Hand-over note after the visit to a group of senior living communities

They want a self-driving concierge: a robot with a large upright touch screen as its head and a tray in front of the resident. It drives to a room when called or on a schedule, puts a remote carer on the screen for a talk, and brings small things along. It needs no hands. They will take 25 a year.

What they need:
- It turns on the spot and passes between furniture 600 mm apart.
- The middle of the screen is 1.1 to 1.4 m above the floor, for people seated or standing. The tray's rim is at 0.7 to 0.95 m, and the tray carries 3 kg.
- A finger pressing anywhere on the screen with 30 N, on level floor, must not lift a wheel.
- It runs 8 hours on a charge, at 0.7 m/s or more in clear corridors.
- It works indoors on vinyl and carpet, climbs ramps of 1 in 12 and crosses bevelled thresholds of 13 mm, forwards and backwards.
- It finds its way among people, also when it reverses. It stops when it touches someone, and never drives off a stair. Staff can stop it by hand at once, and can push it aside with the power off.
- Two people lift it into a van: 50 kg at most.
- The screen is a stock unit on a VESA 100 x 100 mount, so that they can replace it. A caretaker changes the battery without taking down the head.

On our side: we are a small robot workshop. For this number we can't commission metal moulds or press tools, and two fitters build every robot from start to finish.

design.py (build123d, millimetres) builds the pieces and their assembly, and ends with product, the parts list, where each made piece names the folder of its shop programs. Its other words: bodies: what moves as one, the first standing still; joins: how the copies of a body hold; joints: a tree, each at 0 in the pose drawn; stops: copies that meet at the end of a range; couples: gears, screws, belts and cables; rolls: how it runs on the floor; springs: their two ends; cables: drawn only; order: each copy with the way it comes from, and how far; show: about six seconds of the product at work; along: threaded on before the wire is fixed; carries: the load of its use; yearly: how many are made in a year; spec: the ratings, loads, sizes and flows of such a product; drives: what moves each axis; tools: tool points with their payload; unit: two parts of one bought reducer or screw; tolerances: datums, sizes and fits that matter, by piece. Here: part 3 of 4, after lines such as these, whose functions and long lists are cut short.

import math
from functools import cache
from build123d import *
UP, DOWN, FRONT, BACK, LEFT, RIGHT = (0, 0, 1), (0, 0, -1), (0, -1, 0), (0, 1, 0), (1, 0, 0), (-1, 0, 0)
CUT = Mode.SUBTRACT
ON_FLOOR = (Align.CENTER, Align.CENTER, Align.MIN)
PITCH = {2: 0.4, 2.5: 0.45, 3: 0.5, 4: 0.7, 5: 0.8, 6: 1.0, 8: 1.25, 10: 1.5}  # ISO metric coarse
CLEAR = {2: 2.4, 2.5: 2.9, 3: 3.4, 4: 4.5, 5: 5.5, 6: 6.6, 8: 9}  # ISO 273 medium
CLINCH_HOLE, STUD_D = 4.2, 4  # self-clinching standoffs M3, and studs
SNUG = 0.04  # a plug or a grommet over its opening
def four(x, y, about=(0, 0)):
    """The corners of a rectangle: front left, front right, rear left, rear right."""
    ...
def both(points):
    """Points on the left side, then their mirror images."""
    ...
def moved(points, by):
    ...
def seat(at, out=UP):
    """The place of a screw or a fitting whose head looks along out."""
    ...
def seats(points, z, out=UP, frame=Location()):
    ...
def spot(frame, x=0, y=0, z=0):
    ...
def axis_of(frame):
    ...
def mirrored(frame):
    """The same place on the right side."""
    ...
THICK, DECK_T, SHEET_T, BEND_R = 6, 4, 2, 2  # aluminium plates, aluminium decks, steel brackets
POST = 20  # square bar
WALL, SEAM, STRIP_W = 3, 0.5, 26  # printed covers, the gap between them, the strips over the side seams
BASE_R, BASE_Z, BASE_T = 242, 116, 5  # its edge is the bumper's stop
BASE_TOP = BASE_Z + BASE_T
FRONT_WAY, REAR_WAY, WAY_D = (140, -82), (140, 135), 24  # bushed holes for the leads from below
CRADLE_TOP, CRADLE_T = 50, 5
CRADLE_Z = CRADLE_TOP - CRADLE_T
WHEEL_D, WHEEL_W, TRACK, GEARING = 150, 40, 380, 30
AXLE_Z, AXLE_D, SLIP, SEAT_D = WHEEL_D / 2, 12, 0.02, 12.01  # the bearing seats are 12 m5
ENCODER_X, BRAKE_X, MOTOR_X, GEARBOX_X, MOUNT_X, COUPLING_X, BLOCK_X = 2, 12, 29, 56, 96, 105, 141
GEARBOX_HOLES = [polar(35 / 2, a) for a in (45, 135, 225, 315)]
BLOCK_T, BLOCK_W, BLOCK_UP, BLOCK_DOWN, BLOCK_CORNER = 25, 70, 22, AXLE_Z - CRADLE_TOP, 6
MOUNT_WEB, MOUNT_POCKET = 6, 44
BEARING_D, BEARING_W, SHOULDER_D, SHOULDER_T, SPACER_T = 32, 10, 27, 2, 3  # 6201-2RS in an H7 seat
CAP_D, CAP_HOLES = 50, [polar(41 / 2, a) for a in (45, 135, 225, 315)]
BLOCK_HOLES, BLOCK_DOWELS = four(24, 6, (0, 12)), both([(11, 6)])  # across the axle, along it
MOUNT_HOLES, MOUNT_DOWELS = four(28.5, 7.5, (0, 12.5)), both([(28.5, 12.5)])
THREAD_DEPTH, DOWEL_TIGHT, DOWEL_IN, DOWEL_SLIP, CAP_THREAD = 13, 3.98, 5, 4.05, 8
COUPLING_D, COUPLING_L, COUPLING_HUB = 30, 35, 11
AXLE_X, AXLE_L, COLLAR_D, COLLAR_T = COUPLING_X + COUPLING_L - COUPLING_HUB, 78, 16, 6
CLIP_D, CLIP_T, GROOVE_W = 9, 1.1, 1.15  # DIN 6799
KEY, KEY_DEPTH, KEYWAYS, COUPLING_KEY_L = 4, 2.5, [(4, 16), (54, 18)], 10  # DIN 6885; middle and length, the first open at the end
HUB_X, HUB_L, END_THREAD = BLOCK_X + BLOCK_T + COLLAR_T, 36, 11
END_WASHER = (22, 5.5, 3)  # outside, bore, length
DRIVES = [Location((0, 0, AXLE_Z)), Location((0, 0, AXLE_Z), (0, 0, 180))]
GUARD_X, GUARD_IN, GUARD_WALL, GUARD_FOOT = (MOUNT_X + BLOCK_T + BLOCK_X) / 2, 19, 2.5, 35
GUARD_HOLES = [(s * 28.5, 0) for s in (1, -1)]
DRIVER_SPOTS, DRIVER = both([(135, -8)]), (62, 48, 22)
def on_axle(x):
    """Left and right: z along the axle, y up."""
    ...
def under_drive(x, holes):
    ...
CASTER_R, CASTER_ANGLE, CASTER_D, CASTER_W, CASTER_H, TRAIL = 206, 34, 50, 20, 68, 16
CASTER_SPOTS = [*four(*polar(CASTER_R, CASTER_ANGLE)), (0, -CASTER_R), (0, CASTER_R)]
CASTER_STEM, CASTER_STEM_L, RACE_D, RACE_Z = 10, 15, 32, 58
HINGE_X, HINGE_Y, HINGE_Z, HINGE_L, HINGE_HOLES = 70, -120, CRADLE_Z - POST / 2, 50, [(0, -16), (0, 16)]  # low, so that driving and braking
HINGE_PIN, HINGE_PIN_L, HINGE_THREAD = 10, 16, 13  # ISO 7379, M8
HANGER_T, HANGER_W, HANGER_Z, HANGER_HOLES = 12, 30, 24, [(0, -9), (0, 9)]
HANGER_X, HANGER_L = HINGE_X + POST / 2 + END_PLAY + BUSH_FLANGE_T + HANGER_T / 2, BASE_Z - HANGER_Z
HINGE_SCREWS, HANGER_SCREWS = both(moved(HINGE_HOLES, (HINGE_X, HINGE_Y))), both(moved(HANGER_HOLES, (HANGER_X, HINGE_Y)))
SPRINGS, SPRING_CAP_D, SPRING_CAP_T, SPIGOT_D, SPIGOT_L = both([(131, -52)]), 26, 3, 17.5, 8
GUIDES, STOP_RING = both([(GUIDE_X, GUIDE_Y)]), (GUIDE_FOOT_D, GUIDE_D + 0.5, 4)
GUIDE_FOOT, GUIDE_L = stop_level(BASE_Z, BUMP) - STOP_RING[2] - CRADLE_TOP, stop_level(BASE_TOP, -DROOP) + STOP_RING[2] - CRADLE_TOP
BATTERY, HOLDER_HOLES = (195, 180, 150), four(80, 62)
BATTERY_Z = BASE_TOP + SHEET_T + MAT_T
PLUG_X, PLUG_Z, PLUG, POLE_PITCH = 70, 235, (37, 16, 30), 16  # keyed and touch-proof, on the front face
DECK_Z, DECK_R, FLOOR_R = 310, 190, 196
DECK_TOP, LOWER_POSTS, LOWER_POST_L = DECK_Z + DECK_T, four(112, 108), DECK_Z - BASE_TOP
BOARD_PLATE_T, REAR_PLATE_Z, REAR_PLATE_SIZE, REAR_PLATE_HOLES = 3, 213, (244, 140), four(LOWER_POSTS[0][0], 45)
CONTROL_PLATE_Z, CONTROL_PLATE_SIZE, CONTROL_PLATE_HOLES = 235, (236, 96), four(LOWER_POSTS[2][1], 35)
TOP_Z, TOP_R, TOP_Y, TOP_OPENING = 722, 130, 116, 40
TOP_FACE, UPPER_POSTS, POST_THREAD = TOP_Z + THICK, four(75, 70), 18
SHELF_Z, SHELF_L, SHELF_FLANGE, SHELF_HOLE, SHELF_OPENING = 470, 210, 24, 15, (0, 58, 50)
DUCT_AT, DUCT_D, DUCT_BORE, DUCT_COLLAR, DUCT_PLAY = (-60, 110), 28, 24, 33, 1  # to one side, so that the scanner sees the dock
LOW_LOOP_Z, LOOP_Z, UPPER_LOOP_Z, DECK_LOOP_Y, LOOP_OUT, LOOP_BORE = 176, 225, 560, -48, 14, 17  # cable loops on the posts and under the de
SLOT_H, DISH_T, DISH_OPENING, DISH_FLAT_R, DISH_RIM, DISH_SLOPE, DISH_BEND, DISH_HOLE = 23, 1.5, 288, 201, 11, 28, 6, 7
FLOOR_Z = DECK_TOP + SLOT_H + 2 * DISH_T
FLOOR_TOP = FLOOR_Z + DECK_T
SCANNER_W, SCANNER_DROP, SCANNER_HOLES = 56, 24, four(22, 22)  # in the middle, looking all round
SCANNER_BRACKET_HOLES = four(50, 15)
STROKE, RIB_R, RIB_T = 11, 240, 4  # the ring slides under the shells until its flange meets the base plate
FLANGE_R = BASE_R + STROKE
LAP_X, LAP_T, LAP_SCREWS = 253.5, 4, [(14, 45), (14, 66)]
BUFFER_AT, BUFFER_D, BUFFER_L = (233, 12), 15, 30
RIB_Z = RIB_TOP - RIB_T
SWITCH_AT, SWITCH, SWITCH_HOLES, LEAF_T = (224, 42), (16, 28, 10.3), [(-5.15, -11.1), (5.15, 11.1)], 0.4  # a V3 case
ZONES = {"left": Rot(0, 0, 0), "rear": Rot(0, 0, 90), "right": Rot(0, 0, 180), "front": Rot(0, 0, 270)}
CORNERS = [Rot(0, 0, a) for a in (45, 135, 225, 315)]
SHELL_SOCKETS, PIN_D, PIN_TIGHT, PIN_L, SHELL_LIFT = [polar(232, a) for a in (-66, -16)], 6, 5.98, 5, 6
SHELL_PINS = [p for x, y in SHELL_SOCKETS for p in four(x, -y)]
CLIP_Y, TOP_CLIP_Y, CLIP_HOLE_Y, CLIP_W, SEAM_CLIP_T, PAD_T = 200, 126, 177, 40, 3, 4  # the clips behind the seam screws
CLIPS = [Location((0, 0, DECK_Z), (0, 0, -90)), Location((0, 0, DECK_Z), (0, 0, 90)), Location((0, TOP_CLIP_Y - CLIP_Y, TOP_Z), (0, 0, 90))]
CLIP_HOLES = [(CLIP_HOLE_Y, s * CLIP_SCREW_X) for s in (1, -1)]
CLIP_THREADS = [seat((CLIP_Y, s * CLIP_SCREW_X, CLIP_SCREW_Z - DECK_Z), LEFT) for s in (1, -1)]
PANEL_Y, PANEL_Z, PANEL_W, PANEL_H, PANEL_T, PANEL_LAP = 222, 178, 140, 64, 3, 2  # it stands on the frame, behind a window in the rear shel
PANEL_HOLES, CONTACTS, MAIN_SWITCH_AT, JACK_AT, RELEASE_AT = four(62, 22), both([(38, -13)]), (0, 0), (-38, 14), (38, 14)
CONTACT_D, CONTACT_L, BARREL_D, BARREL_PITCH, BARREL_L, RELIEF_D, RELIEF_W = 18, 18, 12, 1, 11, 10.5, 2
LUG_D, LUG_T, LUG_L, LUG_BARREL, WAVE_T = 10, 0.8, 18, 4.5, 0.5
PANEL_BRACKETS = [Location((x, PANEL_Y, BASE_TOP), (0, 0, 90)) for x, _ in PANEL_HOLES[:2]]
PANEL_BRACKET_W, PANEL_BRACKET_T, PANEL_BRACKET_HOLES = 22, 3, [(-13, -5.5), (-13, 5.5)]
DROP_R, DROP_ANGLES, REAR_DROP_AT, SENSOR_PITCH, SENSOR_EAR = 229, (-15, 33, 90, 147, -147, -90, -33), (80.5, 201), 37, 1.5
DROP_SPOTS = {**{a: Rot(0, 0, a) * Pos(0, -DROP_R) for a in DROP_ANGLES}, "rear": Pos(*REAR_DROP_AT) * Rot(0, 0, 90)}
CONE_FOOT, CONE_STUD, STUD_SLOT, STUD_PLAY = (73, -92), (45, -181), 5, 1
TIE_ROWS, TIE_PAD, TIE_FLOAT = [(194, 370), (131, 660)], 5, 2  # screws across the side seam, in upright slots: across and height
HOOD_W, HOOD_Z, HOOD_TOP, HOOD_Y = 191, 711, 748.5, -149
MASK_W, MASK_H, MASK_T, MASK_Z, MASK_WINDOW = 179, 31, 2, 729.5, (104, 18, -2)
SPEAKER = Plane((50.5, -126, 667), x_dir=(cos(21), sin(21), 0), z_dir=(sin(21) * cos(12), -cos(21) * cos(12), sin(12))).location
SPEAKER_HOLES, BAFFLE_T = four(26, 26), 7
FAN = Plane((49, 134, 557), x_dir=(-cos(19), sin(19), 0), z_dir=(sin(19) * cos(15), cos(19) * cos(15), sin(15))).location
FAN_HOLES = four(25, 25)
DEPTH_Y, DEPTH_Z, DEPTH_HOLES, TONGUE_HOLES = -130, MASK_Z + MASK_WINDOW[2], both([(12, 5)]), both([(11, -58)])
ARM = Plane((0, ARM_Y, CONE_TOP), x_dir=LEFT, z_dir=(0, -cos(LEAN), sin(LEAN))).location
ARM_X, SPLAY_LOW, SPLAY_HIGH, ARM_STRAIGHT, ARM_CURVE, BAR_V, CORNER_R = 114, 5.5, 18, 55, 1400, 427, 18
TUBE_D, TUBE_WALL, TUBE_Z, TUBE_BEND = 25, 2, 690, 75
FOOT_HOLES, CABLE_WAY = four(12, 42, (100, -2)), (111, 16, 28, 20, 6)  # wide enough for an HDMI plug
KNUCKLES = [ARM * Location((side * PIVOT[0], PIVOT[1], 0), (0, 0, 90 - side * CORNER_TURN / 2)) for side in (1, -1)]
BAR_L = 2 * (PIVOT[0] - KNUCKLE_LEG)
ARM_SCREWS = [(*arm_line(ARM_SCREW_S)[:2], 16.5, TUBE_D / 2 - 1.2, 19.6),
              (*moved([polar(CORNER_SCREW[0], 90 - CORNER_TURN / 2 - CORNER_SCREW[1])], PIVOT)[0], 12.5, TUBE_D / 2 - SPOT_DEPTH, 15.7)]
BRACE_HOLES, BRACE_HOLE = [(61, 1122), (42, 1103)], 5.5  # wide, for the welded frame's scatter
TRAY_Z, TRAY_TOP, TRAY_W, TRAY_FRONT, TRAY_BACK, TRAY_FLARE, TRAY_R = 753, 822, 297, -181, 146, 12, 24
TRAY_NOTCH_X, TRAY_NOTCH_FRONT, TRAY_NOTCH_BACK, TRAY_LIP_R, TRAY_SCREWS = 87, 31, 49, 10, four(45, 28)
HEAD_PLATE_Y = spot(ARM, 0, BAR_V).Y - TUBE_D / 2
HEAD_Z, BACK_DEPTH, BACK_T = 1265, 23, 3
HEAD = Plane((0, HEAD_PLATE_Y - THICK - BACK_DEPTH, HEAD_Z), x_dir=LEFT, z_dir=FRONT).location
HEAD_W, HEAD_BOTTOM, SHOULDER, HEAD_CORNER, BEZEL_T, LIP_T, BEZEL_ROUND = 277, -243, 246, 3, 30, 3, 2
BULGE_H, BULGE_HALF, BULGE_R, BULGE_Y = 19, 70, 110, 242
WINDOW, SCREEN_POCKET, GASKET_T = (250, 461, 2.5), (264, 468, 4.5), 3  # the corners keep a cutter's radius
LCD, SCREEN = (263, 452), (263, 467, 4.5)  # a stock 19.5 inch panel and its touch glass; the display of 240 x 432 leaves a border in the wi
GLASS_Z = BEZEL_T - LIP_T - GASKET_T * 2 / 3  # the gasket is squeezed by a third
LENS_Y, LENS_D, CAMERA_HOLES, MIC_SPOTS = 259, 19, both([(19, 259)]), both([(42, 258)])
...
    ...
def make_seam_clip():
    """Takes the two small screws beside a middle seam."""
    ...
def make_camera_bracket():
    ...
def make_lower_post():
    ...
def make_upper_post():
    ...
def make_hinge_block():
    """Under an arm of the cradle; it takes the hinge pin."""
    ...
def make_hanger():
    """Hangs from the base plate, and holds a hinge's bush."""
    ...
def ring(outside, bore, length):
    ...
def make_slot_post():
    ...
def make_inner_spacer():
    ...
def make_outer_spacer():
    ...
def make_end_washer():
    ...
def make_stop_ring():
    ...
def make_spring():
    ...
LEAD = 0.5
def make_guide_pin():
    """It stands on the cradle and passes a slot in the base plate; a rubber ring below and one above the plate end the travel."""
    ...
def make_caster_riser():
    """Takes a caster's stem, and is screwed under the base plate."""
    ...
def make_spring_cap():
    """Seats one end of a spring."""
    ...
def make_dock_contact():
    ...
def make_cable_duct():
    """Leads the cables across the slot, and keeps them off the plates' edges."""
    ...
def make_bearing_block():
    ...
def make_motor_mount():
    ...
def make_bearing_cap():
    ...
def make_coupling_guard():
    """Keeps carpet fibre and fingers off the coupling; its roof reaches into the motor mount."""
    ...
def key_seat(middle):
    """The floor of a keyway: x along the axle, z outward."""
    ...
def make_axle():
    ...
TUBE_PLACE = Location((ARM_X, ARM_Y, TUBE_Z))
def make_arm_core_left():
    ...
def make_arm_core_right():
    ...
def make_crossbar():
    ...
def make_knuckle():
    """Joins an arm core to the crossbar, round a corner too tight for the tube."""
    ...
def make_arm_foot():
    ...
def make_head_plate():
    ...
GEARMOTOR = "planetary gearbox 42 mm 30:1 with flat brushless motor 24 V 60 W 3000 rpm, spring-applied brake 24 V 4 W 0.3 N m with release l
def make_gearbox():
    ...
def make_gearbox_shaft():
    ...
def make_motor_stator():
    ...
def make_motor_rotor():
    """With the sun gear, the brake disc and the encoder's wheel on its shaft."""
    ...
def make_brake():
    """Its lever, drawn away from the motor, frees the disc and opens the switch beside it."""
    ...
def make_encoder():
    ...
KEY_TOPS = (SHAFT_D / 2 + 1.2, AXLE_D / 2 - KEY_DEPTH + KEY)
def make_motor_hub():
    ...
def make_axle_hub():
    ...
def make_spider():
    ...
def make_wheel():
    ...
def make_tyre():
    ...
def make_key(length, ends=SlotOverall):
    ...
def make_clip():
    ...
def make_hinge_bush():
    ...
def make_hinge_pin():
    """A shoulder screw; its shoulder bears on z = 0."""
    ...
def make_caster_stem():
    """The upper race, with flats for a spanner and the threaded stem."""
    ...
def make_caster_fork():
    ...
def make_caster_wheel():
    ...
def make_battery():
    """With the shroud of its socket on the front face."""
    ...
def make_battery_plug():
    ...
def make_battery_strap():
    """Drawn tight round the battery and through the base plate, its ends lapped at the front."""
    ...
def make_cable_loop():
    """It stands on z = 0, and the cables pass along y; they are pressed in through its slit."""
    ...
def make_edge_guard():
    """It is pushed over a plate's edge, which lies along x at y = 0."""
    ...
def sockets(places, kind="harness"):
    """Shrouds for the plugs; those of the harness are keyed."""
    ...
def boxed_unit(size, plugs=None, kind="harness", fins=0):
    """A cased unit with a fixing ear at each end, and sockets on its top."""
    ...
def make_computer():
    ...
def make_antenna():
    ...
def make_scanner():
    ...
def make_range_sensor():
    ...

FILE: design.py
def make_bumper_switch():
    with BuildPart() as part:
        Box(*SWITCH, align=ON_FLOOR)
        rods(SWITCH_HOLES, 3.1, 0, SWITCH[2], CUT)
        for x in (-4, 2):
            block(x - 0.25, x + 0.25, SWITCH[1] / 2, SWITCH[1] / 2 + 7, 2.7, 7.5)
    return part.part


def make_switch_leaf():
    """It opens its switch after 3 of the bumper's stroke and springs through the rest: enough to stop from 0.1 m/s."""
    side, root, tip = SWITCH[0] / 2, SWITCH[1] / 2 - 2, FLANGE_R - SWITCH_AT[0]
    line = [(side, root), (side, root - 4), (tip - LEAF_T, 2 - SWITCH_AT[1]), (tip - LEAF_T, -2 - SWITCH_AT[1]), (tip - 3, -6 - SWITCH_AT[1])]
    with BuildPart() as part:
        with BuildSketch(Plane.XY.offset(3)):
            Polygon(*line, *moved(line, (LEAF_T, 0))[::-1], align=None)
        extrude(amount=4.3)
    return part.part


def make_buffer():
    with BuildPart() as part:
        rod(BUFFER_D, -BUFFER_L, 0)
        rod(4, 0, BASE_T + 1)
        rod(4, -BUFFER_L, 6 - BUFFER_L, CUT)
    return part.part


def make_speaker():
    with BuildPart() as part:
        with BuildSketch(Plane.XY.offset(-2.5)):
            RectangleRounded(63, 63, 8)
            holes(SPEAKER_HOLES, 3.3)
        extrude(amount=2.5)
        add(spun([(0, -2.5), (28, -2.5), (16, -14), (18, -14), (18, -24), (0, -24)]))
        add(spun([(0, 0), (26, 0), (8, -9), (0, -7)]), mode=CUT)
    return part.part

def make_fan():
    with BuildPart() as part:
        with BuildSketch(Plane.XY.offset(-4)):
            RectangleRounded(60, 60, 5)
            holes(FAN_HOLES, 3.3)
        extrude(amount=4)
        rod(60, -15, 0)
        rod(57, -15, 0, CUT)
        rod(24, -15, -1)
        for a in range(0, 360, 72):
            with Locations(Rot(0, 0, a) * Location((20, 0, -7.5), (50, 0, 0))):
                Box(18, 13, 1)
    return part.part


def make_depth_camera():
    with BuildPart() as part:
        with BuildSketch():
            RectangleRounded(130, 22, 4)
        extrude(amount=14.5)
        rods([(-36, 1), (36, 1), (12, 1)], 7, 13.5, 15, CUT)
        rods([(-47, 3), (-47, -3)], 3.5, 13.5, 15, CUT)
        rods(DEPTH_HOLES, 3, 0, 6, CUT)
    return part.part


def make_screen():
    """A panel bonded to its touch glass, and a driver box with a USB hub and VESA 100 bosses."""
    with BuildPart() as part:
        with BuildSketch(Plane.XY.offset(12)):
            Rectangle(*LCD)
        extrude(amount=GLASS_Z - 14)
        block(-85, 85, -160, 150, BACK_T - BACK_DEPTH, 12)
        rods(VESA, VESA_BOSS, -BACK_DEPTH, 0)
        rods(VESA, 4, -BACK_DEPTH, 8 - BACK_DEPTH, CUT)
        for name, x in SCREEN_PORTS.items():
            sockets([Location((x, PORT_WINDOW[1], BACK_T - BACK_DEPTH), (180, 0, 0))], PORT_KINDS.get(name, "harness"))
    return part.part


def make_screen_glass():
    with BuildPart() as part:
        with BuildSketch(Plane.XY.offset(GLASS_Z - 2)):
            RectangleRounded(*SCREEN)
        extrude(amount=2)
    return part.part


def make_head_camera():
    with BuildPart() as part:
        with BuildSketch(Plane.XY.offset(-3)):
            RectangleRounded(48, 26, 3)
            holes(moved(CAMERA_HOLES, (0, -LENS_Y)), CLEAR[3])
        extrude(amount=3)
        rod(LENS_D - 0.3, 0, LIP_T + BULGE_H - 1)
        block(-8, 8, -4, 4, -7, -3)
    return part.part


def make_microphone():
    with BuildPart() as part:
        rod(14, -5, 0)
    return part.part


def panel_switch(thread, length, flange, cap, cap_h):
    with BuildPart() as part:
        rod(thread, -14, 0)
        rod(thread - 1.5, -length, -14)
        rod(flange, 0, 2)
        rod(cap, 2, cap_h)
        chamfer(part.edges().filter_by(GeomType.CIRCLE).sort_by(Axis.Z)[-1], 0.8)
    return part.part


def make_stop_mushroom():
    with BuildPart() as part:
        add(spun([(0, 10), (11, 10), (11, 16), (19, 17), (19, 26), (0, 26)]))
        fillet(part.edges().filter_by(GeomType.CIRCLE).sort_by(Axis.Z)[-1], 6)
    return part.part


def make_bush(d, length):
    """Lines a hole that cables pass."""
    return spun([(d / 2 - 2, -length), (d / 2 - LEAD, -length), (d / 2, LEAD - length), (d / 2, 0), (d / 2 + 1.5, 0), (d / 2 + 1.5, 1.5), (d / 2 - 1, 1.5), (d / 2 - 2, 0.5)])


def make_arm_bush():
    """A slit grommet for the window in an arm's foot."""
    w, h, r = CABLE_WAY[2:]
    with BuildPart() as part:
        for grow, amount in ((SNUG / 2, -THICK), (1.5, 1.5)):
            with BuildSketch():
                RectangleRounded(w + 2 * grow, h + 2 * grow, r + grow)
                RectangleRounded(w - 3, h - 3, r - 1.5, mode=CUT)
            extrude(amount=amount)
        block(-w, 0, -0.5, 0.5, -THICK, 2, CUT)
    return part.part


def make_release_knob():
    """Pulled and twisted, it holds the brakes' cable drawn."""
    return spun([(0, -22), (4, -22), (4, -14), (6, -14), (6, 0), (7.5, 0), (7.5, 2), (3, 2), (3, 8), (11, 9), (11, 13), (9.5, 14.5), (0, 14.5)])


def make_lug():
    """Its ring lies on z = 0, and the lead leaves its barrel along -y."""
    barrel = [seat((0, -LUG_L, LUG_BARREL / 2), BACK)]
    with BuildPart() as part:
        rod(LUG_D, 0, LUG_T)
        block(-2, 2, 7 - LUG_L, 0, 0, LUG_T)
        rod(5.3, 0, LUG_T, CUT)
        rods(barrel, LUG_BARREL, 0, 9)
        rods(barrel, 3, 0, 6, CUT)
    return part.part


def make_jack():
    with BuildPart() as part:
        rod(10, 0, 2)
        rod(8, -8, 0)
        rod(6.5, -13, -8)
        rod(5.6, -7, 2, CUT)
        rod(2.1, -7, 0)
    return part.part


# ---- Standard parts ----
CAP_HEAD, BUTTON_HEAD = {2: 3.8, 2.5: 4.5, 3: 5.5, 4: 7, 5: 8.5, 6: 10}, {3: 5.7, 4: 7.6, 5: 9.5, 6: 10.5, 8: 14}
SOCKET, FLATS = {2: 1.5, 2.5: 2, 3: 2.5, 4: 3, 5: 4, 6: 5, 8: 6}, {4: 7, 6: 10, 8: 13, 12: 18, 20: 24, 22: 27}
LOCK_NUT = {4: (3.2, 5), 6: (5.2, 7)}


def hexagon(flats, z0, z1, mode=Mode.ADD):
    with BuildSketch(Plane.XY.offset(z0)) as outline:
        RegularPolygon(flats / 2, 6, major_radius=False)
    extrude(outline.sketch, z1 - z0, mode=mode)


def make_nut(d, height, collar=0):
    with BuildPart() as part:
        hexagon(FLATS[d], 0, height)
        if collar:
            rod(FLATS[d] - 0.8, height, collar)
        rod(d, 0, 20, CUT)
    return part.part


@cache
def standard(name):
    kind, size = name.split()
    d, length = [*map(float, size.lstrip("M").split("x")), 0][:2]
    if kind in ("ISO10511", "ISO4035"):
        return make_nut(d, *LOCK_NUT[d]) if kind == "ISO10511" else make_nut(d, d / 2)
    with BuildPart() as part:
        if kind in ("ISO2338", "STUD"):
            rod(d, 0, length)
            chamfer(part.edges().filter_by(GeomType.CIRCLE), 0.4)
        elif kind in ("INSERT", "STANDOFF"):
            rod(*((d + 1, -length, 0) if kind == "INSERT" else (CLINCH_HOLE, 0, length)))
            rod(d, -length, length, CUT)
        elif kind == "TAPPING":
            add(spun([(0, -length), (0.3, -length), (d / 2, 2.3 - length), (d / 2, 0), (2.75, 0), (2.75, 1.4), (1.8, 2.4), (0, 2.4)]))
            block(-1.3, 1.3, -0.3, 0.3, 1.1, 3, CUT)
            block(-0.3, 0.3, -1.3, 1.3, 1.1, 3, CUT)
        else:
            r, tip = d / 2, 0.1 * d
            head = {"ISO4026": lambda: [(0, 0)],
                    "ISO4762": lambda: [(CAP_HEAD[d] / 2, 0), (CAP_HEAD[d] / 2, 0.9 * d), (CAP_HEAD[d] / 2 - tip, d), (0, d)],
                    "ISO7380": lambda: [(BUTTON_HEAD[d] / 2, 0), (BUTTON_HEAD[d] / 2, tip), (0.44 * BUTTON_HEAD[d], 0.25 * d), (0.42 * d, 0.55 * d), (0, 0.55 * d)]}[kind]()
            add(spun([(0, -length), (r - tip, -length), (r, tip - length), (r, 0), *head]))
            top = head[-1][1]
            hexagon(SOCKET[d] * {"ISO4762": 1, "ISO7380": 0.8, "ISO4026": 0.67}[kind], top - (0.55 if kind == "ISO4762" else 0.35) * d, top, CUT)
    return part.part


# ---- Places ----
def on_drives(x, points, out=UP):
    return [place for frame in on_axle(x) for place in seats(points, 0, out, frame)]


def left_and_right(places):
    return [*places, *map(mirrored, places)]


CASTERS = [Pos(*at) for at in CASTER_SPOTS]
ROUND = [Location(), Rot(0, 0, 180)]
FORWARD = Rot(0, 0, -90)  # turns a bracket's x to the front
POWER, CONTROL = REAR_PLATE * Pos(*POWER_AT, STANDOFF_L), CONTROL_PLATE * Pos(0, 0, STANDOFF_L)
DROP_SENSORS = {a: place * Location((0, 0, BASE_TOP), (180, 0, 0)) for a, place in DROP_SPOTS.items()}
SWITCHES = {name: zone * Pos(*SWITCH_AT, BASE_Z - SWITCH[2]) for name, zone in ZONES.items()}
BRAKES = [frame * turn for frame, turn in zip(on_axle(0), ROUND)]  # both levers point to the rear
HINGES = lambda x: left_and_right([seat((x, HINGE_Y, HINGE_Z), LEFT)])
DRIVERS = [Location((*at, BASE_TOP), (0, 0, 90)) for at in DRIVER_SPOTS]
CONVERTERS = [Location((*at, FLOOR_TOP), (0, 0, 90)) for at in CONVERTER_SPOTS]
SPEAKERS = left_and_right([SPEAKER])
DEPTH_CAMERA = Plane((0, DEPTH_Y, DEPTH_Z), x_dir=LEFT, z_dir=FRONT).location
STOP = NECK * STOP_SEAT
LUGS = [PANEL * Location((*at, PANEL_T - BARREL_L), (0, 180, 0)) for at in CONTACTS]
MAIN_FUSE = Plane((*FUSE_AT, DECK_Z), x_dir=BACK, z_dir=DOWN).location
LOOPS = [*(Plane((x + math.copysign(POST / 2, x), y, LOOP_Z if x < 0 else LOW_LOOP_Z), x_dir=UP, z_dir=(x, 0, 0)).location for x, y in LOWER_POSTS),
         Plane((UPPER_POSTS[2][0] + POST / 2, UPPER_POSTS[2][1], UPPER_LOOP_Z), x_dir=BACK, z_dir=LEFT).location,
         Plane((UPPER_POSTS[3][0], UPPER_POSTS[3][1] - POST / 2, UPPER_LOOP_Z), x_dir=LEFT, z_dir=FRONT).location, Plane((0, DECK_LOOP_Y, DECK_Z), x_dir=BACK, z_dir=DOWN).location,
         *(Plane((x, y, DECK_Z), x_dir=LEFT, z_dir=DOWN).location for x, y in LEAD_LOOPS)]
SHELF_SEATS = lambda x, out: left_and_right([seat((x, y, SHELF_Z - SHELF_HOLE), out) for _, y in UPPER_POSTS[::2]])
LAP_SEATS = lambda x: [corner * seat((x, y, z), RIGHT) for corner in CORNERS for y, z in LAP_SCREWS]

# Standard fasteners by their job: the standard, and the place of each
# Screws in tapped metal take medium thread-locker, which no join names
FASTENERS = {
    "Block screw": ("ISO4762 M6x16", seats(under_drive(BLOCK_X, BLOCK_HOLES), CRADLE_Z, DOWN)),
    "Mount screw": ("ISO4762 M5x16", seats(under_drive(MOUNT_X, MOUNT_HOLES), CRADLE_Z, DOWN)),
    "Block dowel": ("ISO2338 4x10", seats(under_drive(BLOCK_X, BLOCK_DOWELS), CRADLE_TOP + DOWEL_IN, DOWN)),
    "Mount dowel": ("ISO2338 4x10", seats(under_drive(MOUNT_X, MOUNT_DOWELS), CRADLE_TOP + DOWEL_IN, DOWN)),
    "Cap screw": ("ISO7380 M3x8", on_drives(BLOCK_X + BLOCK_T + SHEET_T, CAP_HOLES)),
    "Gearbox screw": ("ISO7380 M4x12", on_drives(MOUNT_X + MOUNT_WEB, GEARBOX_HOLES)),
    "Wheel screw": ("ISO4762 M5x12", on_axle(HUB_X + HUB_L + END_WASHER[2])),
    "Set screw": ("ISO4026 M4x6", [drive * Pos(COUPLING_X + x, 0, top + 6) for drive in DRIVES
                                   for x, top in zip((COUPLING_HUB / 2, COUPLING_L - COUPLING_HUB / 2), KEY_TOPS)]),
    "Guard screw": ("ISO4762 M3x8", seats(under_drive(GUARD_X, GUARD_HOLES), CRADLE_TOP + EAR_T)),
    "Caster screw": ("ISO7380 M8x16", seats(CASTER_SPOTS, BASE_TOP)),
    "Hinge screw": ("ISO4762 M6x20", seats(HINGE_SCREWS, CRADLE_TOP)),
    "Hanger screw": ("ISO7380 M6x20", seats(HANGER_SCREWS, BASE_TOP)),  # low heads: the battery slides over them
    "Guide screw": ("ISO4762 M6x20", seats(GUIDES, CRADLE_Z, DOWN)),
    "Stop screw": ("ISO4762 M5x12", seats(GUIDES, CRADLE_TOP + GUIDE_L + END_WASHER[2])),
    "Spring screw": ("ISO4762 M5x16", seats(SPRINGS, CRADLE_TOP + SPRING_CAP_T + SPIGOT_L) + seats(SPRINGS, BASE_Z - SPRING_CAP_T - SPIGOT_L, DOWN)),
    "Holder screw": ("ISO7380 M5x8", seats(HOLDER_HOLES, BASE_TOP + SHEET_T)),
    "Driver screw": ("ISO4762 M3x8", seats(DRIVER_HOLES, BASE_TOP + EAR_T)),
    "Drop sensor screw": ("ISO7380 M3x6", seats(DROP_HOLES, BASE_TOP + SENSOR_EAR)),
    "Switch screw": ("ISO4762 M3x16", seats(SWITCH_SCREWS, BASE_Z - SWITCH[2], DOWN)),
    "Post screw": ("ISO4762 M6x20", seats(LOWER_POSTS, BASE_Z, DOWN)),
    "Plate screw": ("ISO7380 M4x10", seats(CONTROL_PLATE_HOLES, BOARD_PLATE_T, UP, CONTROL_PLATE) + seats(REAR_PLATE_HOLES, BOARD_PLATE_T, UP, REAR_PLATE)),
    "Control standoff": ("STANDOFF M3x8", seats(CONTROL_HOLES, -STANDOFF_L, UP, CONTROL)),
    "Power standoff": ("STANDOFF M3x8", seats(POWER_HOLES, -STANDOFF_L, UP, POWER)),
    "Control board screw": ("ISO7380 M3x6", seats(CONTROL_HOLES, BOARD_T, UP, CONTROL)),
    "Power board screw": ("ISO7380 M3x6", seats(POWER_HOLES, BOARD_T, UP, POWER)),
    "Gyro screw": ("ISO4762 M3x6", seats(ears(IMU_AT, IMU, True), BOARD_PLATE_T + EAR_T, UP, CONTROL_PLATE)),
    "Fuse screw": ("ISO4762 M3x6", seats(ears(FUSE_AT, FUSE, True), DECK_Z - EAR_T, DOWN)),
    "Scanner screw": ("ISO7380 M3x6", seats(SCANNER_HOLES, DECK_Z - SCANNER_DROP - SHEET_T, DOWN)),
    "Bracket screw": ("ISO4762 M3x5", seats(SCANNER_BRACKET_HOLES, DECK_Z - SHEET_T, DOWN)),
    "Clip screw": ("ISO4762 M3x6", [p for clip in CLIPS for p in seats(CLIP_HOLES, -SEAM_CLIP_T, DOWN, clip)]),
    "Slot screw": ("ISO4762 M6x45", seats(LOWER_POSTS, FLOOR_TOP)),
    "Floor screw": ("ISO4762 M6x16", seats(UPPER_POSTS, FLOOR_Z, DOWN)),
    "Unit screw": ("ISO4762 M3x6", seats(FLOOR_UNIT_HOLES, FLOOR_TOP + EAR_T)),
    "Computer screw": ("ISO7380 M3x6", seats(moved(COMPUTER_HOLES, COMPUTER_AT), SHELF_Z - SHEET_T, DOWN)),
    "Antenna nut": ("ISO4035 M6", seats(ANTENNAS, SHELF_Z - SHEET_T, DOWN)),
    "Shelf screw": ("ISO4762 M4x30", SHELF_SEATS(SHELF_X + POST, LEFT)),
    "Shelf nut": ("ISO10511 M4", SHELF_SEATS(SHELF_X - SHEET_T, RIGHT)),
    "Top screw": ("ISO4762 M6x20", seats(UPPER_POSTS, TOP_FACE)),
    "Foot screw": ("ISO4762 M6x20", seats(both(FOOT_HOLES), TOP_FACE + THICK)),
    "Foot nut": ("ISO10511 M6", seats(both(FOOT_HOLES), TOP_Z, DOWN)),
    "Speaker screw": ("TAPPING 2.9x9.5", [p for frame in SPEAKERS for p in seats(SPEAKER_HOLES, -2.5, DOWN, frame)]),
    "Fan screw": ("TAPPING 2.9x13", seats(FAN_HOLES, -4, DOWN, FAN)),
    "Floor stud": ("STUD M4x12", seats(four(*CONE_STUD), FLOOR_Z)),
    "Top stud": ("STUD M4x12", seats(four(*CONE_FOOT), TOP_Z)),
    "Cone insert": ("INSERT M3x5", left_and_right(TIES)),
    "Cone screw": ("ISO7380 M3x10", left_and_right([tie * Pos(0, 0, TIE_PAD) for tie in TIES])),
    "Depth camera screw": ("ISO7380 M3x6", seats(DEPTH_HOLES, -SHEET_T, DOWN, DEPTH_CAMERA)),
    "Tongue screw": ("ISO4762 M4x8", seats(TONGUE_HOLES, TOP_Z - SHEET_T, DOWN)),
    "Arm insert": ("INSERT M3x5", left_and_right([ARM * Pos(u, v, -TUBE_D / 2) for u, v, *_ in ARM_SCREWS])),
    "Arm screw": ("ISO4762 M3x35", left_and_right([ARM * Pos(u, v, head) for u, v, head, *_ in ARM_SCREWS])),
    "Tray screw": ("ISO4762 M4x30", seats(TRAY_SCREWS, TRAY_Z - 1)),
    "Brace screw": ("ISO7380 M4x8", [seat((x, HEAD_PLATE_Y + 4, z), BACK) for x, z in both(BRACE_HOLES)]),
    "Camera insert": ("INSERT M3x5", seats(CAMERA_HOLES, CREST_FLOOR, DOWN, HEAD)),
    "Camera screw": ("ISO7380 M3x8", seats(CAMERA_HOLES, CREST_FLOOR - 3, DOWN, HEAD)),
    "Back screw": ("TAPPING 2.9x9.5", seats(BACK_SCREWS, -BACK_T, DOWN, HEAD)),
    "Screen screw": ("ISO4762 M4x12", seats(VESA, THICK, UP, NECK)),
    "Neck screw": ("ISO4762 M4x10", seats(NECK_SCREWS, THICK + NECK_PAD, UP, NECK)),
    "Shell pin": ("ISO2338 6x10", seats(SHELL_PINS, BASE_TOP + PIN_L, DOWN)),
    "Seam screw": ("ISO4762 M2.5x8", [clip * place * Pos(0, 0, PAD_T) for clip in CLIPS for place in CLIP_THREADS]),
    "Range sensor screw": ("TAPPING 2.9x9.5", [p for frame in RANGE_SENSORS for p in seats(both([(SENSOR_PITCH / 2, 0)]), -SENSOR_EAR, DOWN, frame)]),
    "Panel bracket screw": ("ISO4762 M4x8", seats(PANEL_BRACKET_SCREWS, BASE_TOP + PANEL_BRACKET_T)),
    "Panel screw": ("ISO7380 M3x8", seats(PANEL_HOLES, PANEL_T, UP, PANEL)),
    "Contact nut": ("ISO4035 M12x1", seats(CONTACTS, 0, DOWN, PANEL)),
    "Contact screw": ("ISO7380 M5x10", [lug * Pos(0, 0, LUG_T + WAVE_T) for lug in LUGS]),
    "Jack nut": ("ISO4035 M8x1", seats([JACK_AT], 0, DOWN, PANEL)),
    "Release nut": ("ISO4035 M12x1", seats([RELEASE_AT], 0, DOWN, PANEL)),
    "Lap insert": ("INSERT M4x6", LAP_SEATS(LAP_X + LAP_T)),
    "Lap screw": ("ISO7380 M4x10", LAP_SEATS(LAP_X)),
    "Bumper screw": ("ISO7380 M4x12", seats(BUFFER_SPOTS, RIB_Z - RIB_T, DOWN)),
}


def at(places, shape):
    return [place * shape for place in places]


def fitted(job):
    name, places = FASTENERS[job]
    return at(places, standard(name))


if __name__ == "__main__":
    bearing_places = [place for pair in zip(on_axle(BLOCK_X + SHOULDER_T), on_axle(BLOCK_X + BLOCK_T - BEARING_W)) for place in pair]
    assembly = Compound(children=[
        Pos(0, 0, BASE_Z) * make_base_plate(),  # Base plate-1
        *at(on_axle(BLOCK_X), make_bearing_block()),  # Bearing block
        *at(on_axle(MOUNT_X), make_motor_mount()),  # Motor mount
        *at(on_axle(BLOCK_X + BLOCK_T), make_bearing_cap()),  # Bearing cap
        *at(on_axle(AXLE_X), make_axle()),  # Axle
        *at(bearing_places, ring(18.4, AXLE_D, BEARING_W)),  # Bearing inner ring
        *at(bearing_places, ring(BEARING_D, 19, BEARING_W)),  # Bearing outer ring
        *at(on_axle(BLOCK_X + SHOULDER_T + BEARING_W), make_inner_spacer()),  # Inner spacer
        *at(on_axle(BLOCK_X + SHOULDER_T + BEARING_W), make_outer_spacer()),  # Outer spacer
        *at(on_axle(BLOCK_X + SHOULDER_T - CLIP_T), make_clip()),  # Axle clip
        *at([p * key_seat(COUPLING_KEY_L / 2).location for p in on_axle(AXLE_X)], make_key(COUPLING_KEY_L, Rectangle)),  # Coupling key
        *at([p * key_seat(KEYWAYS[1][0]).location for p in on_axle(AXLE_X)], make_key(KEYWAYS[1][1])),  # Wheel key
        *at(on_axle(TRACK / 2), make_wheel()),  # Wheel
        *at(on_axle(TRACK / 2), make_tyre()),  # Tyre
        *at(on_axle(HUB_X + HUB_L) + seats(GUIDES, CRADLE_TOP + GUIDE_L), make_end_washer()),  # End washer
        *at(on_axle(COUPLING_X), make_motor_hub()),  # Motor hub
        *at(on_axle(COUPLING_X), make_spider()),  # Spider
        *at(on_axle(COUPLING_X), make_axle_hub()),  # Axle hub
        *at(on_axle(0), make_gearbox()),  # Gearbox
        *at(on_axle(0), make_gearbox_shaft()),  # Gearbox shaft
        *at(on_axle(0), make_motor_stator()),  # Motor stator
        *at(on_axle(0), make_motor_rotor()),  # Motor rotor
        *at(BRAKES, make_brake()),  # Brake
        *at(on_axle(0), make_encoder()),  # Encoder
        *at([turn * Pos(GUARD_X, 0, CRADLE_TOP) for turn in ROUND], make_coupling_guard()),  # Coupling guard
        *at(DRIVERS, boxed_unit(DRIVER, DRIVER_PLUGS)),  # Motor driver
        *at(CASTERS, make_caster_stem()),  # Caster stem
        *at(CASTERS, make_caster_fork()),  # Caster fork
        *at([c * seat((0, TRAIL, CASTER_D / 2), LEFT) for c in CASTERS], make_caster_wheel()),  # Caster wheel
        *at(seats(CASTER_SPOTS, CASTER_H), make_caster_riser()),  # Caster riser
        Pos(0, 0, CRADLE_Z) * make_cradle(),  # Cradle-1
        *at(seats(both([(HINGE_X, HINGE_Y)]), HINGE_Z), make_hinge_block()),  # Hinge block
        *at(seats(both([(HANGER_X, HINGE_Y)]), HANGER_Z), make_hanger()),  # Hanger
        *at(HINGES(HANGER_X - HANGER_T / 2), make_hinge_bush()),  # Hinge bush
        *at(HINGES(HINGE_X + POST / 2), make_hinge_pin()),  # Hinge pin
        *at(seats(GUIDES, CRADLE_TOP), make_guide_pin()),  # Guide pin
        *at(seats(GUIDES, CRADLE_TOP + GUIDE_FOOT) + seats(GUIDES, CRADLE_TOP + GUIDE_L, DOWN), make_stop_ring()),  # Stop ring
        *at(seats(SPRINGS, CRADLE_TOP + SPRING_CAP_T), make_spring()),  # Spring
        *at(seats(SPRINGS, CRADLE_TOP) + seats(SPRINGS, BASE_Z, DOWN), make_spring_cap()),  # Spring cap
        *at(seats(both([FRONT_WAY, REAR_WAY]), BASE_TOP), make_bush(WAY_D, BASE_T)),  # Base cable bush
        Pos(0, 0, BASE_TOP) * make_battery_holder(),  # Battery holder-1
        Pos(0, 0, BASE_TOP + SHEET_T) * make_battery_mat(),  # Battery mat-1
        Pos(0, 0, BATTERY_Z) * make_battery(),  # Battery-1
        Pos(PLUG_X, -(BATTERY[1] + PLUG[1]) / 2, PLUG_Z) * make_battery_plug(),  # Battery plug-1
        Pos(0, 0, BASE_Z) * make_battery_strap(),  # Battery strap-1
        *at(DROP_SENSORS.values(), make_range_sensor()),  # Drop sensor
        *at(RANGE_SENSORS, make_range_sensor()),  # Range sensor
        *at(SWITCHES.values(), make_bumper_switch()),  # Bumper switch
        *at(SWITCHES.values(), make_switch_leaf()),  # Switch leaf
        *at(seats(BUFFER_SPOTS, BASE_Z), make_buffer()),  # Rubber mount
        *at(seats(LOWER_POSTS, BASE_TOP), make_lower_post()),  # Lower post
        *at(LOOPS, make_cable_loop()),  # Cable loop
        CONTROL_PLATE * make_control_plate(),  # Control plate-1
        REAR_PLATE * make_rear_plate(),  # Rear plate-1
        CONTROL * make_control_board(),  # Control board-1
        POWER * make_power_board(),  # Power board-1
        CONTROL_PLATE * Location((*IMU_AT, BOARD_PLATE_T), (0, 0, 90)) * boxed_unit(IMU, {"I2C": (0, 0)}),  # Gyro-1
        REAR_PLATE * Pos(0, REAR_PLATE_SIZE[1] / 2, BOARD_PLATE_T / 2) * make_edge_guard(),  # Edge guard-1

        MAIN_FUSE * boxed_unit(FUSE),  # Main fuse-1
        Pos(0, 0, DECK_Z) * make_scanner_deck(),  # Scanner deck-1
        Pos(0, 0, DECK_Z) * make_scanner_bracket(),  # Scanner bracket-1
        Pos(0, 0, DECK_Z - SCANNER_DROP) * make_scanner(),  # Laser scanner-1
        *at(CLIPS, make_seam_clip()),  # Seam clip
        *at([Location((0, 0, DECK_TOP), (0, 180, 0)), Pos(0, 0, FLOOR_Z)], make_slot_dish()),  # Slot dish
        *at(seats(LOWER_POSTS, DECK_TOP + DISH_T), make_slot_post()),  # Slot post
        Pos(*DUCT_AT, DECK_Z) * make_cable_duct(),  # Cable duct-1
        Pos(0, 0, FLOOR_Z) * make_torso_floor(),  # Torso floor-1
        *at([Pos(x, y, FLOOR_TOP) for x, y in UPPER_POSTS], make_upper_post()),  # Upper post
        CONVERTERS[0] * boxed_unit(CONVERTER, CONVERTER_PLUGS, fins=7),  # Computer supply-1
        CONVERTERS[1] * boxed_unit(CONVERTER, CONVERTER_PLUGS, fins=7),  # Screen supply-1
        Pos(*TERMINALS_AT, FLOOR_TOP) * boxed_unit(TERMINALS, TERMINAL_WAYS),  # Terminal block-1
        Pos(*AMPLIFIER_AT, FLOOR_TOP) * boxed_unit(AMPLIFIER, AMPLIFIER_PLUGS),  # Amplifier-1
        Pos(*HUB_AT, FLOOR_TOP) * boxed_unit(HUB, HUB_PLUGS, "USB"),  # USB hub-1
        Pos(0, 0, SHELF_Z) * make_shelf(),  # Shelf-1
        Pos(*COMPUTER_AT, SHELF_Z) * make_computer(),  # Computer-1
        *at(seats(ANTENNAS, SHELF_Z), make_antenna()),  # Antenna
        Pos(0, 0, TOP_Z) * make_top_plate(),  # Top plate-1
        *at([Pos(0, 0, TOP_FACE), Location((0, 0, TOP_FACE + THICK), (0, 180, 0))], make_arm_foot()),  # Arm foot
        *at(seats(both([CABLE_WAY[:2]]), TOP_FACE + THICK), make_arm_bush()),  # Arm cable bush
        Pos(*SHELF_OPENING[:2], SHELF_Z) * make_bush(SHELF_OPENING[2], THICK),  # Shelf cable bush-1
        TUBE_PLACE * make_arm_core_left(),  # Arm core left-1
        mirrored(TUBE_PLACE) * make_arm_core_right(),  # Arm core right-1
        *at(KNUCKLES, make_knuckle()),  # Knuckle
        ARM * seat((-BAR_L / 2, BAR_V, 0), LEFT) * make_crossbar(),  # Crossbar-1
        NECK * make_head_plate(),  # Head plate-1
        *at([c * BUMPER_NEST for c in CORNERS], make_bumper_segment()),  # Bumper segment
        FRONT_SHELL_NEST * make_front_shell_left(),  # Front shell left-1
        mirrored(FRONT_SHELL_NEST) * make_front_shell_right(),  # Front shell right-1
        REAR_SHELL_NEST * make_rear_shell_left(),  # Rear shell left-1
        mirrored(REAR_SHELL_NEST) * make_rear_shell_right(),  # Rear shell right-1
        *at([turn * SHELL_STRIP_NEST for turn in ROUND], make_shell_strip()),  # Shell strip
        *at(PANEL_BRACKETS, make_panel_bracket()),  # Panel bracket
        PANEL * make_service_panel(),  # Service panel-1
        *at(seats(CONTACTS, PANEL_T, UP, PANEL), make_dock_contact()),  # Dock contact
        *at(LUGS, make_lug()),  # Contact lug
        *at([lug * Pos(0, 0, LUG_T) for lug in LUGS], ring(LUG_D, 5.3, WAVE_T)),  # Contact washer
        PANEL * Pos(*MAIN_SWITCH_AT, PANEL_T) * panel_switch(20, 26, 24, 17, 6),  # Main switch-1
        PANEL * seat((*MAIN_SWITCH_AT, 0), DOWN) * make_nut(20, 4),  # Main switch nut-1
        PANEL * Pos(*RELEASE_AT, PANEL_T) * make_release_knob(),  # Brake release-1
        PANEL * Pos(*JACK_AT, PANEL_T) * make_jack(),  # Charging socket-1
        FRONT_CONE_NEST * make_front_cone_left(),  # Front cone left-1
        mirrored(FRONT_CONE_NEST) * make_front_cone_right(),  # Front cone right-1
        REAR_CONE_NEST * make_rear_cone_left(),  # Rear cone left-1
        mirrored(REAR_CONE_NEST) * make_rear_cone_right(),  # Rear cone right-1
        CONE_STRIP_NEST * make_cone_strip_left(),  # Cone strip left-1
        mirrored(CONE_STRIP_NEST) * make_cone_strip_right(),  # Cone strip right-1
        *at(SPEAKERS, make_speaker()),  # Speaker
        FAN * make_fan(),  # Fan-1
        Pos(0, 0, TOP_Z) * FORWARD * make_camera_bracket(),  # Camera bracket-1
        DEPTH_CAMERA * make_depth_camera(),  # Depth camera-1
        Plane((0, HOOD_Y + MASK_T + 1, MASK_Z), x_dir=LEFT, z_dir=FRONT).location * make_camera_mask(),  # Camera mask-1
        ARM_FRONT_NEST * make_arm_front_left(),  # Arm front left-1
        mirrored(ARM_FRONT_NEST) * make_arm_front_right(),  # Arm front right-1
        ARM_REAR_NEST * make_arm_rear_left(),  # Arm rear left-1
        mirrored(ARM_REAR_NEST) * make_arm_rear_right(),  # Arm rear right-1
        ARM_STRIP_NEST * make_arm_strip_left(),  # Arm strip left-1
        mirrored(ARM_STRIP_NEST) * make_arm_strip_right(),  # Arm strip right-1
        TRAY_NEST * make_tray(),  # Tray-1
        BRACE_NEST * make_brace_left(),  # Brace left-1
        mirrored(BRACE_NEST) * make_brace_right(),  # Brace right-1
        HEAD * make_bezel(),  # Bezel-1
        HEAD * Pos(0, 0, CREST_FLOOR - GASKET_T) * make_screen_gasket(),  # Screen gasket-1
        HEAD * make_screen(),  # Screen-1
        HEAD * make_screen_glass(),  # Screen glass-1
        HEAD * Pos(0, LENS_Y, CREST_FLOOR) * make_head_camera(),  # Head camera-1
        *at(seats(MIC_SPOTS, CREST_FLOOR, UP, HEAD), make_microphone()),  # Microphone
        HEAD * Rot(0, 180, 0) * make_head_back(),  # Head back-1
        NECK * make_neck_cover(),  # Neck cover-1
        STOP * panel_switch(22, 44, 44, 26, 10),  # Stop button-1
        STOP * make_stop_mushroom(),  # Stop mushroom-1
        STOP * seat((0, 0, -WALL), DOWN) * make_nut(22, 5),  # Stop button nut-1
        *fitted("Block screw"),  # Block screw
        *fitted("Mount screw"),  # Mount screw
        *fitted("Block dowel"),  # Block dowel
        *fitted("Mount dowel"),  # Mount dowel
        *fitted("Cap screw"),  # Cap screw
        *fitted("Gearbox screw"),  # Gearbox screw
        *fitted("Wheel screw"),  # Wheel screw
        *fitted("Set screw"),  # Set screw
        *fitted("Guard screw"),  # Guard screw
        *fitted("Caster screw"),  # Caster screw
        *fitted("Hinge screw"),  # Hinge screw
        *fitted("Hanger screw"),  # Hanger screw
        *fitted("Guide screw"),  # Guide screw
        *fitted("Stop screw"),  # Stop screw
        *fitted("Spring screw"),  # Spring screw
        *fitted("Holder screw"),  # Holder screw
        *fitted("Driver screw"),  # Driver screw
        *fitted("Drop sensor screw"),  # Drop sensor screw
        *fitted("Switch screw"),  # Switch screw
        *fitted("Post screw"),  # Post screw
        *fitted("Plate screw"),  # Plate screw
        *fitted("Control standoff"),  # Control standoff
        *fitted("Power standoff"),  # Power standoff
        *fitted("Control board screw"),  # Control board screw
        *fitted("Power board screw"),  # Power board screw
        *fitted("Gyro screw"),  # Gyro screw
        *fitted("Fuse screw"),  # Fuse screw
        *fitted("Scanner screw"),  # Scanner screw
        *fitted("Bracket screw"),  # Bracket screw
        *fitted("Clip screw"),  # Clip screw
        *fitted("Slot screw"),  # Slot screw
        *fitted("Floor screw"),  # Floor screw
        *fitted("Unit screw"),  # Unit screw
        *fitted("Computer screw"),  # Computer screw
        *fitted("Antenna nut"),  # Antenna nut
        *fitted("Shelf screw"),  # Shelf screw
        *fitted("Shelf nut"),  # Shelf nut
        *fitted("Top screw"),  # Top screw
        *fitted("Foot screw"),  # Foot screw
        *fitted("Foot nut"),  # Foot nut
        *fitted("Speaker screw"),  # Speaker screw
        *fitted("Fan screw"),  # Fan screw
        *fitted("Cone insert"),  # Cone insert
        *fitted("Cone screw"),  # Cone screw
        *fitted("Floor stud"),  # Floor stud
        *fitted("Top stud"),  # Top stud
        *fitted("Depth camera screw"),  # Depth camera screw
        *fitted("Tongue screw"),  # Tongue screw
        *fitted("Arm insert"),  # Arm insert
        *fitted("Arm screw"),  # Arm screw
        *fitted("Tray screw"),  # Tray screw
        *fitted("Brace screw"),  # Brace screw
        *fitted("Camera insert"),  # Camera insert
        *fitted("Camera screw"),  # Camera screw
        *fitted("Back screw"),  # Back screw
        *fitted("Screen screw"),  # Screen screw
        *fitted("Neck screw"),  # Neck screw
        *fitted("Shell pin"),  # Shell pin
        *fitted("Seam screw"),  # Seam screw
        *fitted("Range sensor screw"),  # Range sensor screw
        *fitted("Panel bracket screw"),  # Panel bracket screw
        *fitted("Panel screw"),  # Panel screw
        *fitted("Contact nut"),  # Contact nut
        *fitted("Contact screw"),  # Contact screw
        *fitted("Jack nut"),  # Jack nut
        *fitted("Release nut"),  # Release nut
        *fitted("Lap insert"),  # Lap insert
        *fitted("Lap screw"),  # Lap screw
        *fitted("Bumper screw"),  # Bumper screw
    ])


# ---- The product ----
WHITE, BLUE, BLACK, ALLOY, ZINC = "#dfe3e6 paint", "#0f5b8d paint", "black plastic", "aluminium", "zinc steel"
PLATE, SHEET = "aluminium 6061-T6", "steel DC01"
MADE = [
    ("PA12", WHITE, "Front shell left, Front shell right, Rear shell left, Rear shell right, Front cone left, Front cone right, Rear cone left, Rear cone right, "
                    "Arm front left, Arm front right, Arm rear left, Arm rear right, Brace left, Brace right, Tray, Neck cover"),
    ("PA12", BLUE, "Bumper segment, Shell strip, Cone strip left, Cone strip right, Arm strip left, Arm strip right"),
    ("PA12", "black paint", "Cable duct, Coupling guard"),
    ("aluminium 3003-H14", BLUE, "Slot dish"),
    ("ABS", WHITE, "Bezel, Head back"),
    ("ABS", "#55626f plastic", "Camera mask, Service panel"),
    (PLATE, "black anodised aluminium", "Scanner deck, Torso floor"),
    (PLATE, ALLOY, "Top plate, Hinge block, Hanger, Bearing block, Motor mount, Lower post, Upper post, Spring cap, Arm foot, Knuckle, Crossbar, Head plate"),
    ("aluminium 6061-T4", ALLOY, "Arm core left, Arm core right"),
    (SHEET, ZINC, "Bearing cap, Battery holder, Scanner bracket, Shelf, Camera bracket"),
    ("mild steel S235", ZINC, "Base plate, Cradle, Control plate, Rear plate, Panel bracket, Seam clip"),
    ("steel C45", "blackened steel", "Axle"),
    ("free-cutting steel 11SMnPb30", ZINC, "Caster riser"),
    ("stainless steel 303", "stainless steel", "Guide pin, Slot post, Inner spacer, Outer spacer, End washer"),
    ("brass C360", "nickel", "Dock contact"),
    ("spring steel", "blackened steel", "Spring"),
    ("rubber NR", "black rubber", "Stop ring, Battery mat"),
    ("foam", "black foam", "Screen gasket"),
    ("FR4", "green plastic", "Power board, Control board"),
]


def bought(name, finish, material, grams, *threads):
    return {"bought": name, "finish": finish, "material": material, "grams": grams, **({"threads": [t for some in threads for t in some]} if threads else {})}


def thread(d, points, z0, z1, male=False, pitch=None):
    return [{"male": male, "d": d, "pitch": pitch or PITCH[d], "from": [x, y, z0], "to": [x, y, z1]} for x, y in points]


def hub_thread(z, key_top):
    return [{"male": False, "d": 4, "pitch": PITCH[4], "from": [0, COUPLING_D / 2, z], "to": [0, key_top, z]}]


CENTRE = [(0, 0)]
COUPLING, WHEEL = "jaw coupling size 14, 30 x 35, keyed bores 8 and 12, 12.5 N m", "drive wheel 150 x 40, polyurethane tread on aluminium, keyed bore 12"
CASTER, MONITOR = "swivel castor 50 x 20, stem M10 x 15, ball race and ball-bearing wheel, 50 kg", "touch display kit 19.5 inch, panel 263 x 452 on bonded glass, 12 V 22 W, HDMI, USB hub, VESA 100"
BUMPER_SWITCH = "microswitch V3 with a 55 mm spring leaf, NC, 30 V 5 A"
STOP_BUTTON = "emergency stop button 22 mm, latching, two NC contacts 24 V 2 A"
BOUGHT = {
    "Bearing inner ring": {"bought": "BEARING 6201"},
    "Bearing outer ring": {"bought": "BEARING 6201"},
    "Axle clip": {"bought": "DIN6799 9"},
    "Coupling key": bought("parallel key DIN 6885 B 4 x 4 x 10", "steel", "steel", 1),
    "Wheel key": bought("parallel key DIN 6885 A 4 x 4 x 18", "steel", "steel", 2),
    "Wheel": bought(WHEEL, ALLOY, "aluminium", 440),
    "Tyre": bought(WHEEL, "dark grey rubber", "polyurethane", 200),
    "Motor hub": bought(COUPLING, ALLOY, "aluminium", 26, hub_thread(COUPLING_HUB / 2, KEY_TOPS[0])),
    "Axle hub": bought(COUPLING, ALLOY, "aluminium", 24, hub_thread(COUPLING_L - COUPLING_HUB / 2, KEY_TOPS[1])),
    "Spider": bought(COUPLING, "red plastic", "polyurethane", 5),
    "Gearbox": bought(GEARMOTOR, "steel", "steel", 290, thread(4, GEARBOX_HOLES, MOUNT_X, MOUNT_X - 8)),
    "Gearbox shaft": bought(GEARMOTOR, "steel", "steel", 70),
    "Motor stator": bought(GEARMOTOR, "black paint", "steel", 150),
    "Motor rotor": bought(GEARMOTOR, "steel", "steel", 80),
    "Brake": bought(GEARMOTOR, ZINC, "steel", 145),
    "Encoder": bought(GEARMOTOR, BLACK, "plastic", 15),
    "Motor driver": bought("brushless motor driver 24 V, 5 A, 12 A peak, Hall inputs, fault output", "dark grey paint", "aluminium", 110),
    "Hinge bush": bought("PTFE-lined flanged bush 10 x 12 x 9, dry running", "steel", "steel", 3),
    "Hinge pin": bought("shoulder screw ISO 7379 10 x 16, M8, hardened and ground", "blackened steel", "steel", 24, thread(8, CENTRE, 0, -HINGE_THREAD, True)),
    "Caster stem": bought(CASTER, ZINC, "steel", 45, thread(CASTER_STEM, CENTRE, CASTER_H, CASTER_H + CASTER_STEM_L, True)),
    "Caster fork": bought(CASTER, ZINC, "steel", 65),
    "Caster wheel": bought(CASTER, "dark grey rubber", "polyurethane", 45),
    "Battery": bought("LiFePO4 battery 25.6 V 30 Ah with protection board, thermistor and keyed socket", "#2a3f66 plastic", "ABS", 7200),
    "Battery plug": bought("keyed touch-proof battery plug, 2 poles, 50 A", "grey plastic", "PC", 40),
    "Battery strap": bought("hook-and-loop webbing strap 50 x 850", "black fabric", "fabric", 45),
    "Cable loop": bought("self-adhesive slit cable loop, 19 x 19, for a 17 mm bundle", BLACK, "PA6", 2),
    "Edge guard": bought("clip-on edge guard, PVC on a steel carrier, for 3 mm sheet, 200 long", BLACK, "PVC", 14),
    "Drop sensor": bought("infrared distance sensor 4 to 30 cm, 5 V 0.1 W", BLACK, "ABS", 4),
    "Range sensor": bought("infrared distance sensor 10 to 80 cm, 5 V 0.2 W", BLACK, "ABS", 4),
    "Bumper switch": bought(BUMPER_SWITCH, BLACK, "PBT", 6),
    "Switch leaf": {**bought(BUMPER_SWITCH, "stainless steel", "stainless spring steel 301", 1), "flexible": True},
    "Rubber mount": bought("rubber mount 15 x 30, M4 stud and M4 socket, 45 Shore", "black rubber", "rubber", 11, thread(4, CENTRE, 0, BASE_T + 1, True), thread(4, CENTRE, -BUFFER_L, 6 - BUFFER_L)),
    "Gyro": bought("inertial sensor unit, 6 axes, I2C, 5 V 0.1 W", "orange plastic", "ABS", 15),
    "Main fuse": bought("MIDI fuse 30 A 32 V in a covered holder", BLACK, "PA6", 45),
    "Laser scanner": bought("planar laser scanner 360 degrees 10 m, USB, 5 V 2 W", BLACK, "aluminium", 105, thread(3, SCANNER_HOLES, 0, 6)),
    "Computer supply": bought("DC converter 24 V to 19 V 5 A", ALLOY, "aluminium", 280),
    "Screen supply": bought("DC converter 24 V to 12 V 8 A", ALLOY, "aluminium", 280),
    "Terminal block": bought("covered terminal block, 8 double ways, 20 A, with brass links that join its 24 V ways and its 12 V ways", "grey plastic", "PA6", 70),
    "Amplifier": bought("USB audio amplifier 12 V, 2 x 5 W", BLACK, "ABS", 70),
    "USB hub": bought("USB hub, 4 ports, 5 V", "dark grey paint", "steel", 130),
    "Computer": bought("mini computer 19 V 35 W with its own fan and Wi-Fi", "dark grey paint", "aluminium", 680, thread(3, COMPUTER_HOLES, 0, 6)),
    "Base cable bush": bought("nylon snap bush for a 24 mm hole", BLACK, "PA6", 1),
    "Arm cable bush": bought("slit nylon grommet for a window 28 x 20", BLACK, "PA6", 1),
    "Shelf cable bush": bought("nylon snap bush for a 50 mm hole", BLACK, "PA6", 3),
    "Antenna": bought("Wi-Fi rod antenna with bulkhead stud", BLACK, "ABS", 14, thread(6, CENTRE, 0, -9, True)),
    "Main switch": bought("round rocker switch 20 mm, 24 V 20 A", BLACK, "PA6", 18, thread(20, CENTRE, 0, -14, True, 1)),
    "Main switch nut": bought("panel nut M20 x 1", BLACK, "PA6", 2, thread(20, CENTRE, 0, 4, False, 1)),
    "Brake release": bought("twist-lock pull knob for a Bowden cable, M12 x 1", "red plastic", "steel", 22, thread(12, CENTRE, 0, -14, True, 1)),
    "Charging socket": {"bought": "JACK 5.5x2.1"},
    "Contact lug": bought("crimp ring lug M5 for 1.5 mm2, tinned copper, 19 A", "tin", "copper", 1),
    "Contact washer": {"bought": "DIN137 M5"},
    "Speaker": bought("loudspeaker 65 mm, 4 ohm 5 W", BLACK, "steel", 150),
    "Fan": bought("fan 60 x 15, 12 V 1.5 W", BLACK, "PBT", 40),
    "Depth camera": bought("stereo depth camera, USB, 5 V 2 W", BLACK, "aluminium", 65, thread(3, DEPTH_HOLES, 0, 6)),
    "Screen": bought(MONITOR, "dark grey paint", "steel", 2200, thread(4, VESA, -BACK_DEPTH, 8 - BACK_DEPTH)),
    "Screen glass": bought(MONITOR, "#f1f7ff plastic", "glass", 590),
    "Head camera": bought("USB camera module with wide lens, light sensor and microphone inputs, 5 V 1 W", BLACK, "ABS", 25),
    "Microphone": bought("electret microphone in a rubber boot, 14 x 5", BLACK, "aluminium", 2),
    "Stop button": bought(STOP_BUTTON, "yellow plastic", "PA6", 45, thread(22, CENTRE, 0, -14, True, 1)),
    "Stop mushroom": bought(STOP_BUTTON, "red plastic", "PA6", 12),
    "Stop button nut": bought("panel nut M22 x 1", BLACK, "PA6", 3, thread(22, CENTRE, 0, 5, False, 1)),
}


def some(name, *numbers):
    return [f"{name}-{n}" for n in numbers]


def share(job, part=0, parts=1):
    """The copies of a fastener, or one of their equal parts."""
    count = len(FASTENERS[job][1]) // parts
    return some(job, *range(part * count + 1, (part + 1) * count + 1))


def put(copies, way=UP, travel=60):
    return {"put": [copies] if isinstance(copies, str) else copies, "from": [round(v, 5) for v in Vector(way).normalized()], "travel": travel}


def led(copy, *moves):
    return {"put": [copy], "path": [[round(v, 3) for v in Vector(move)] for move in moves]}


def driven(job, part=0, parts=1, well=2):
    """Steps that put fasteners in, each along its own axis."""
    name, places = FASTENERS[job]
    ways = {}
    for copy in share(job, part, parts):
        ways.setdefault(tuple(round(v, 5) for v in axis_of(places[int(copy.rpartition("-")[2]) - 1])), []).append(copy)
    length = 10 if name.startswith(("ISO10511", "ISO4035")) else float(name.rpartition("x")[2])
    return [put(copies, way, length + well) for way, copies in ways.items()]


def group(name, first, *steps):
    return {"group": name, "steps": [{"put": [first]}, *steps]}


def drive_steps(k):
    """The left (0) or the right (1) drive, built on the bench."""
    n, out, inward, side = k + 1, (LEFT, RIGHT)[k], (RIGHT, LEFT)[k], ("left", "right")[k]
    bearing = lambda i: some("Bearing inner ring", i) + some("Bearing outer ring", i)
    return [
        group(f"{side} axle", f"Axle-{n}", put(bearing(2 * n), inward, 40), put(f"Inner spacer-{n}", inward, 30), put(f"Outer spacer-{n}", inward, 30),
              put(bearing(2 * n - 1), inward, 30), put(f"Axle clip-{n}", (FRONT, BACK)[k], 20), put(some("Coupling key", n) + some("Wheel key", n), UP, 10)),
        group(f"{side} motor", f"Motor mount-{n}", *driven("Mount dowel", k, 2),
              put([f"{name}-{n}" for name in ("Gearbox", "Gearbox shaft", "Motor stator", "Motor rotor", "Brake", "Encoder")], inward, 30), *driven("Gearbox screw", k, 2)),
        group(f"{side} drive", f"Bearing block-{n}", *driven("Block dowel", k, 2), put(f"@{side} axle", out, 45), put(f"Bearing cap-{n}", out, 50), *driven("Cap screw", k, 2),
              put(some("Wheel", n) + some("Tyre", n), out, 45), put(f"End washer-{n}", out, 10), *driven("Wheel screw", k, 2),
              put([f"{name}-{n}" for name in ("Motor hub", "Spider", "Axle hub")], inward, 20), put(f"@{side} motor", inward, 25), *driven("Set screw", k, 2)),
        put(f"@{side} drive", UP, 60), *driven("Block screw", k, 2), *driven("Mount screw", k, 2),
        group(f"{side} hanger", f"Hanger-{n}", put(f"Hinge bush-{n}", inward, 12)), put(f"Hinge block-{n}", DOWN, 10), put(f"@{side} hanger", out, 15), put(f"Hinge pin-{n}", out, 32)]


def caster(n):
    return [f"Caster {name}-{n}" for name in ("stem", "fork", "wheel")]


def flipped(way, side):
    return Vector(way[0] * side, way[1], way[2])


SIDES = (("left", 1), ("right", -1))
ARM_FRONT, ARM_UP = axis_of(ARM), spot(ARM, 0, 1) - spot(ARM)
ORDER = [
    {"put": ["Base plate-1"]}, *driven("Shell pin"), put(some("Base cable bush", 1, 2, 3, 4), UP, 10), put(some("Lower post", 1, 2, 3, 4)), *driven("Post screw"),
    # The base plate stands upside down on its posts while the bumper, the cradle and the casters go on
    put(some("Rubber mount", 1, 2, 3, 4), DOWN, 10), *(put([f"Bumper switch-{n}", f"Switch leaf-{n}"], DOWN, 15) for n in (1, 2, 3, 4)), *driven("Switch screw"),
    *(group(f"bumper {k + 1}", f"Bumper segment-{k + 1}", *driven("Lap insert", k, 4)) for k in range(4)),
    *(group(f"bumper half {k}", f"@bumper {k}", put(f"@bumper {k + 1}", spot(CORNERS[k], 0, 1), 30)) for k in (1, 3)),
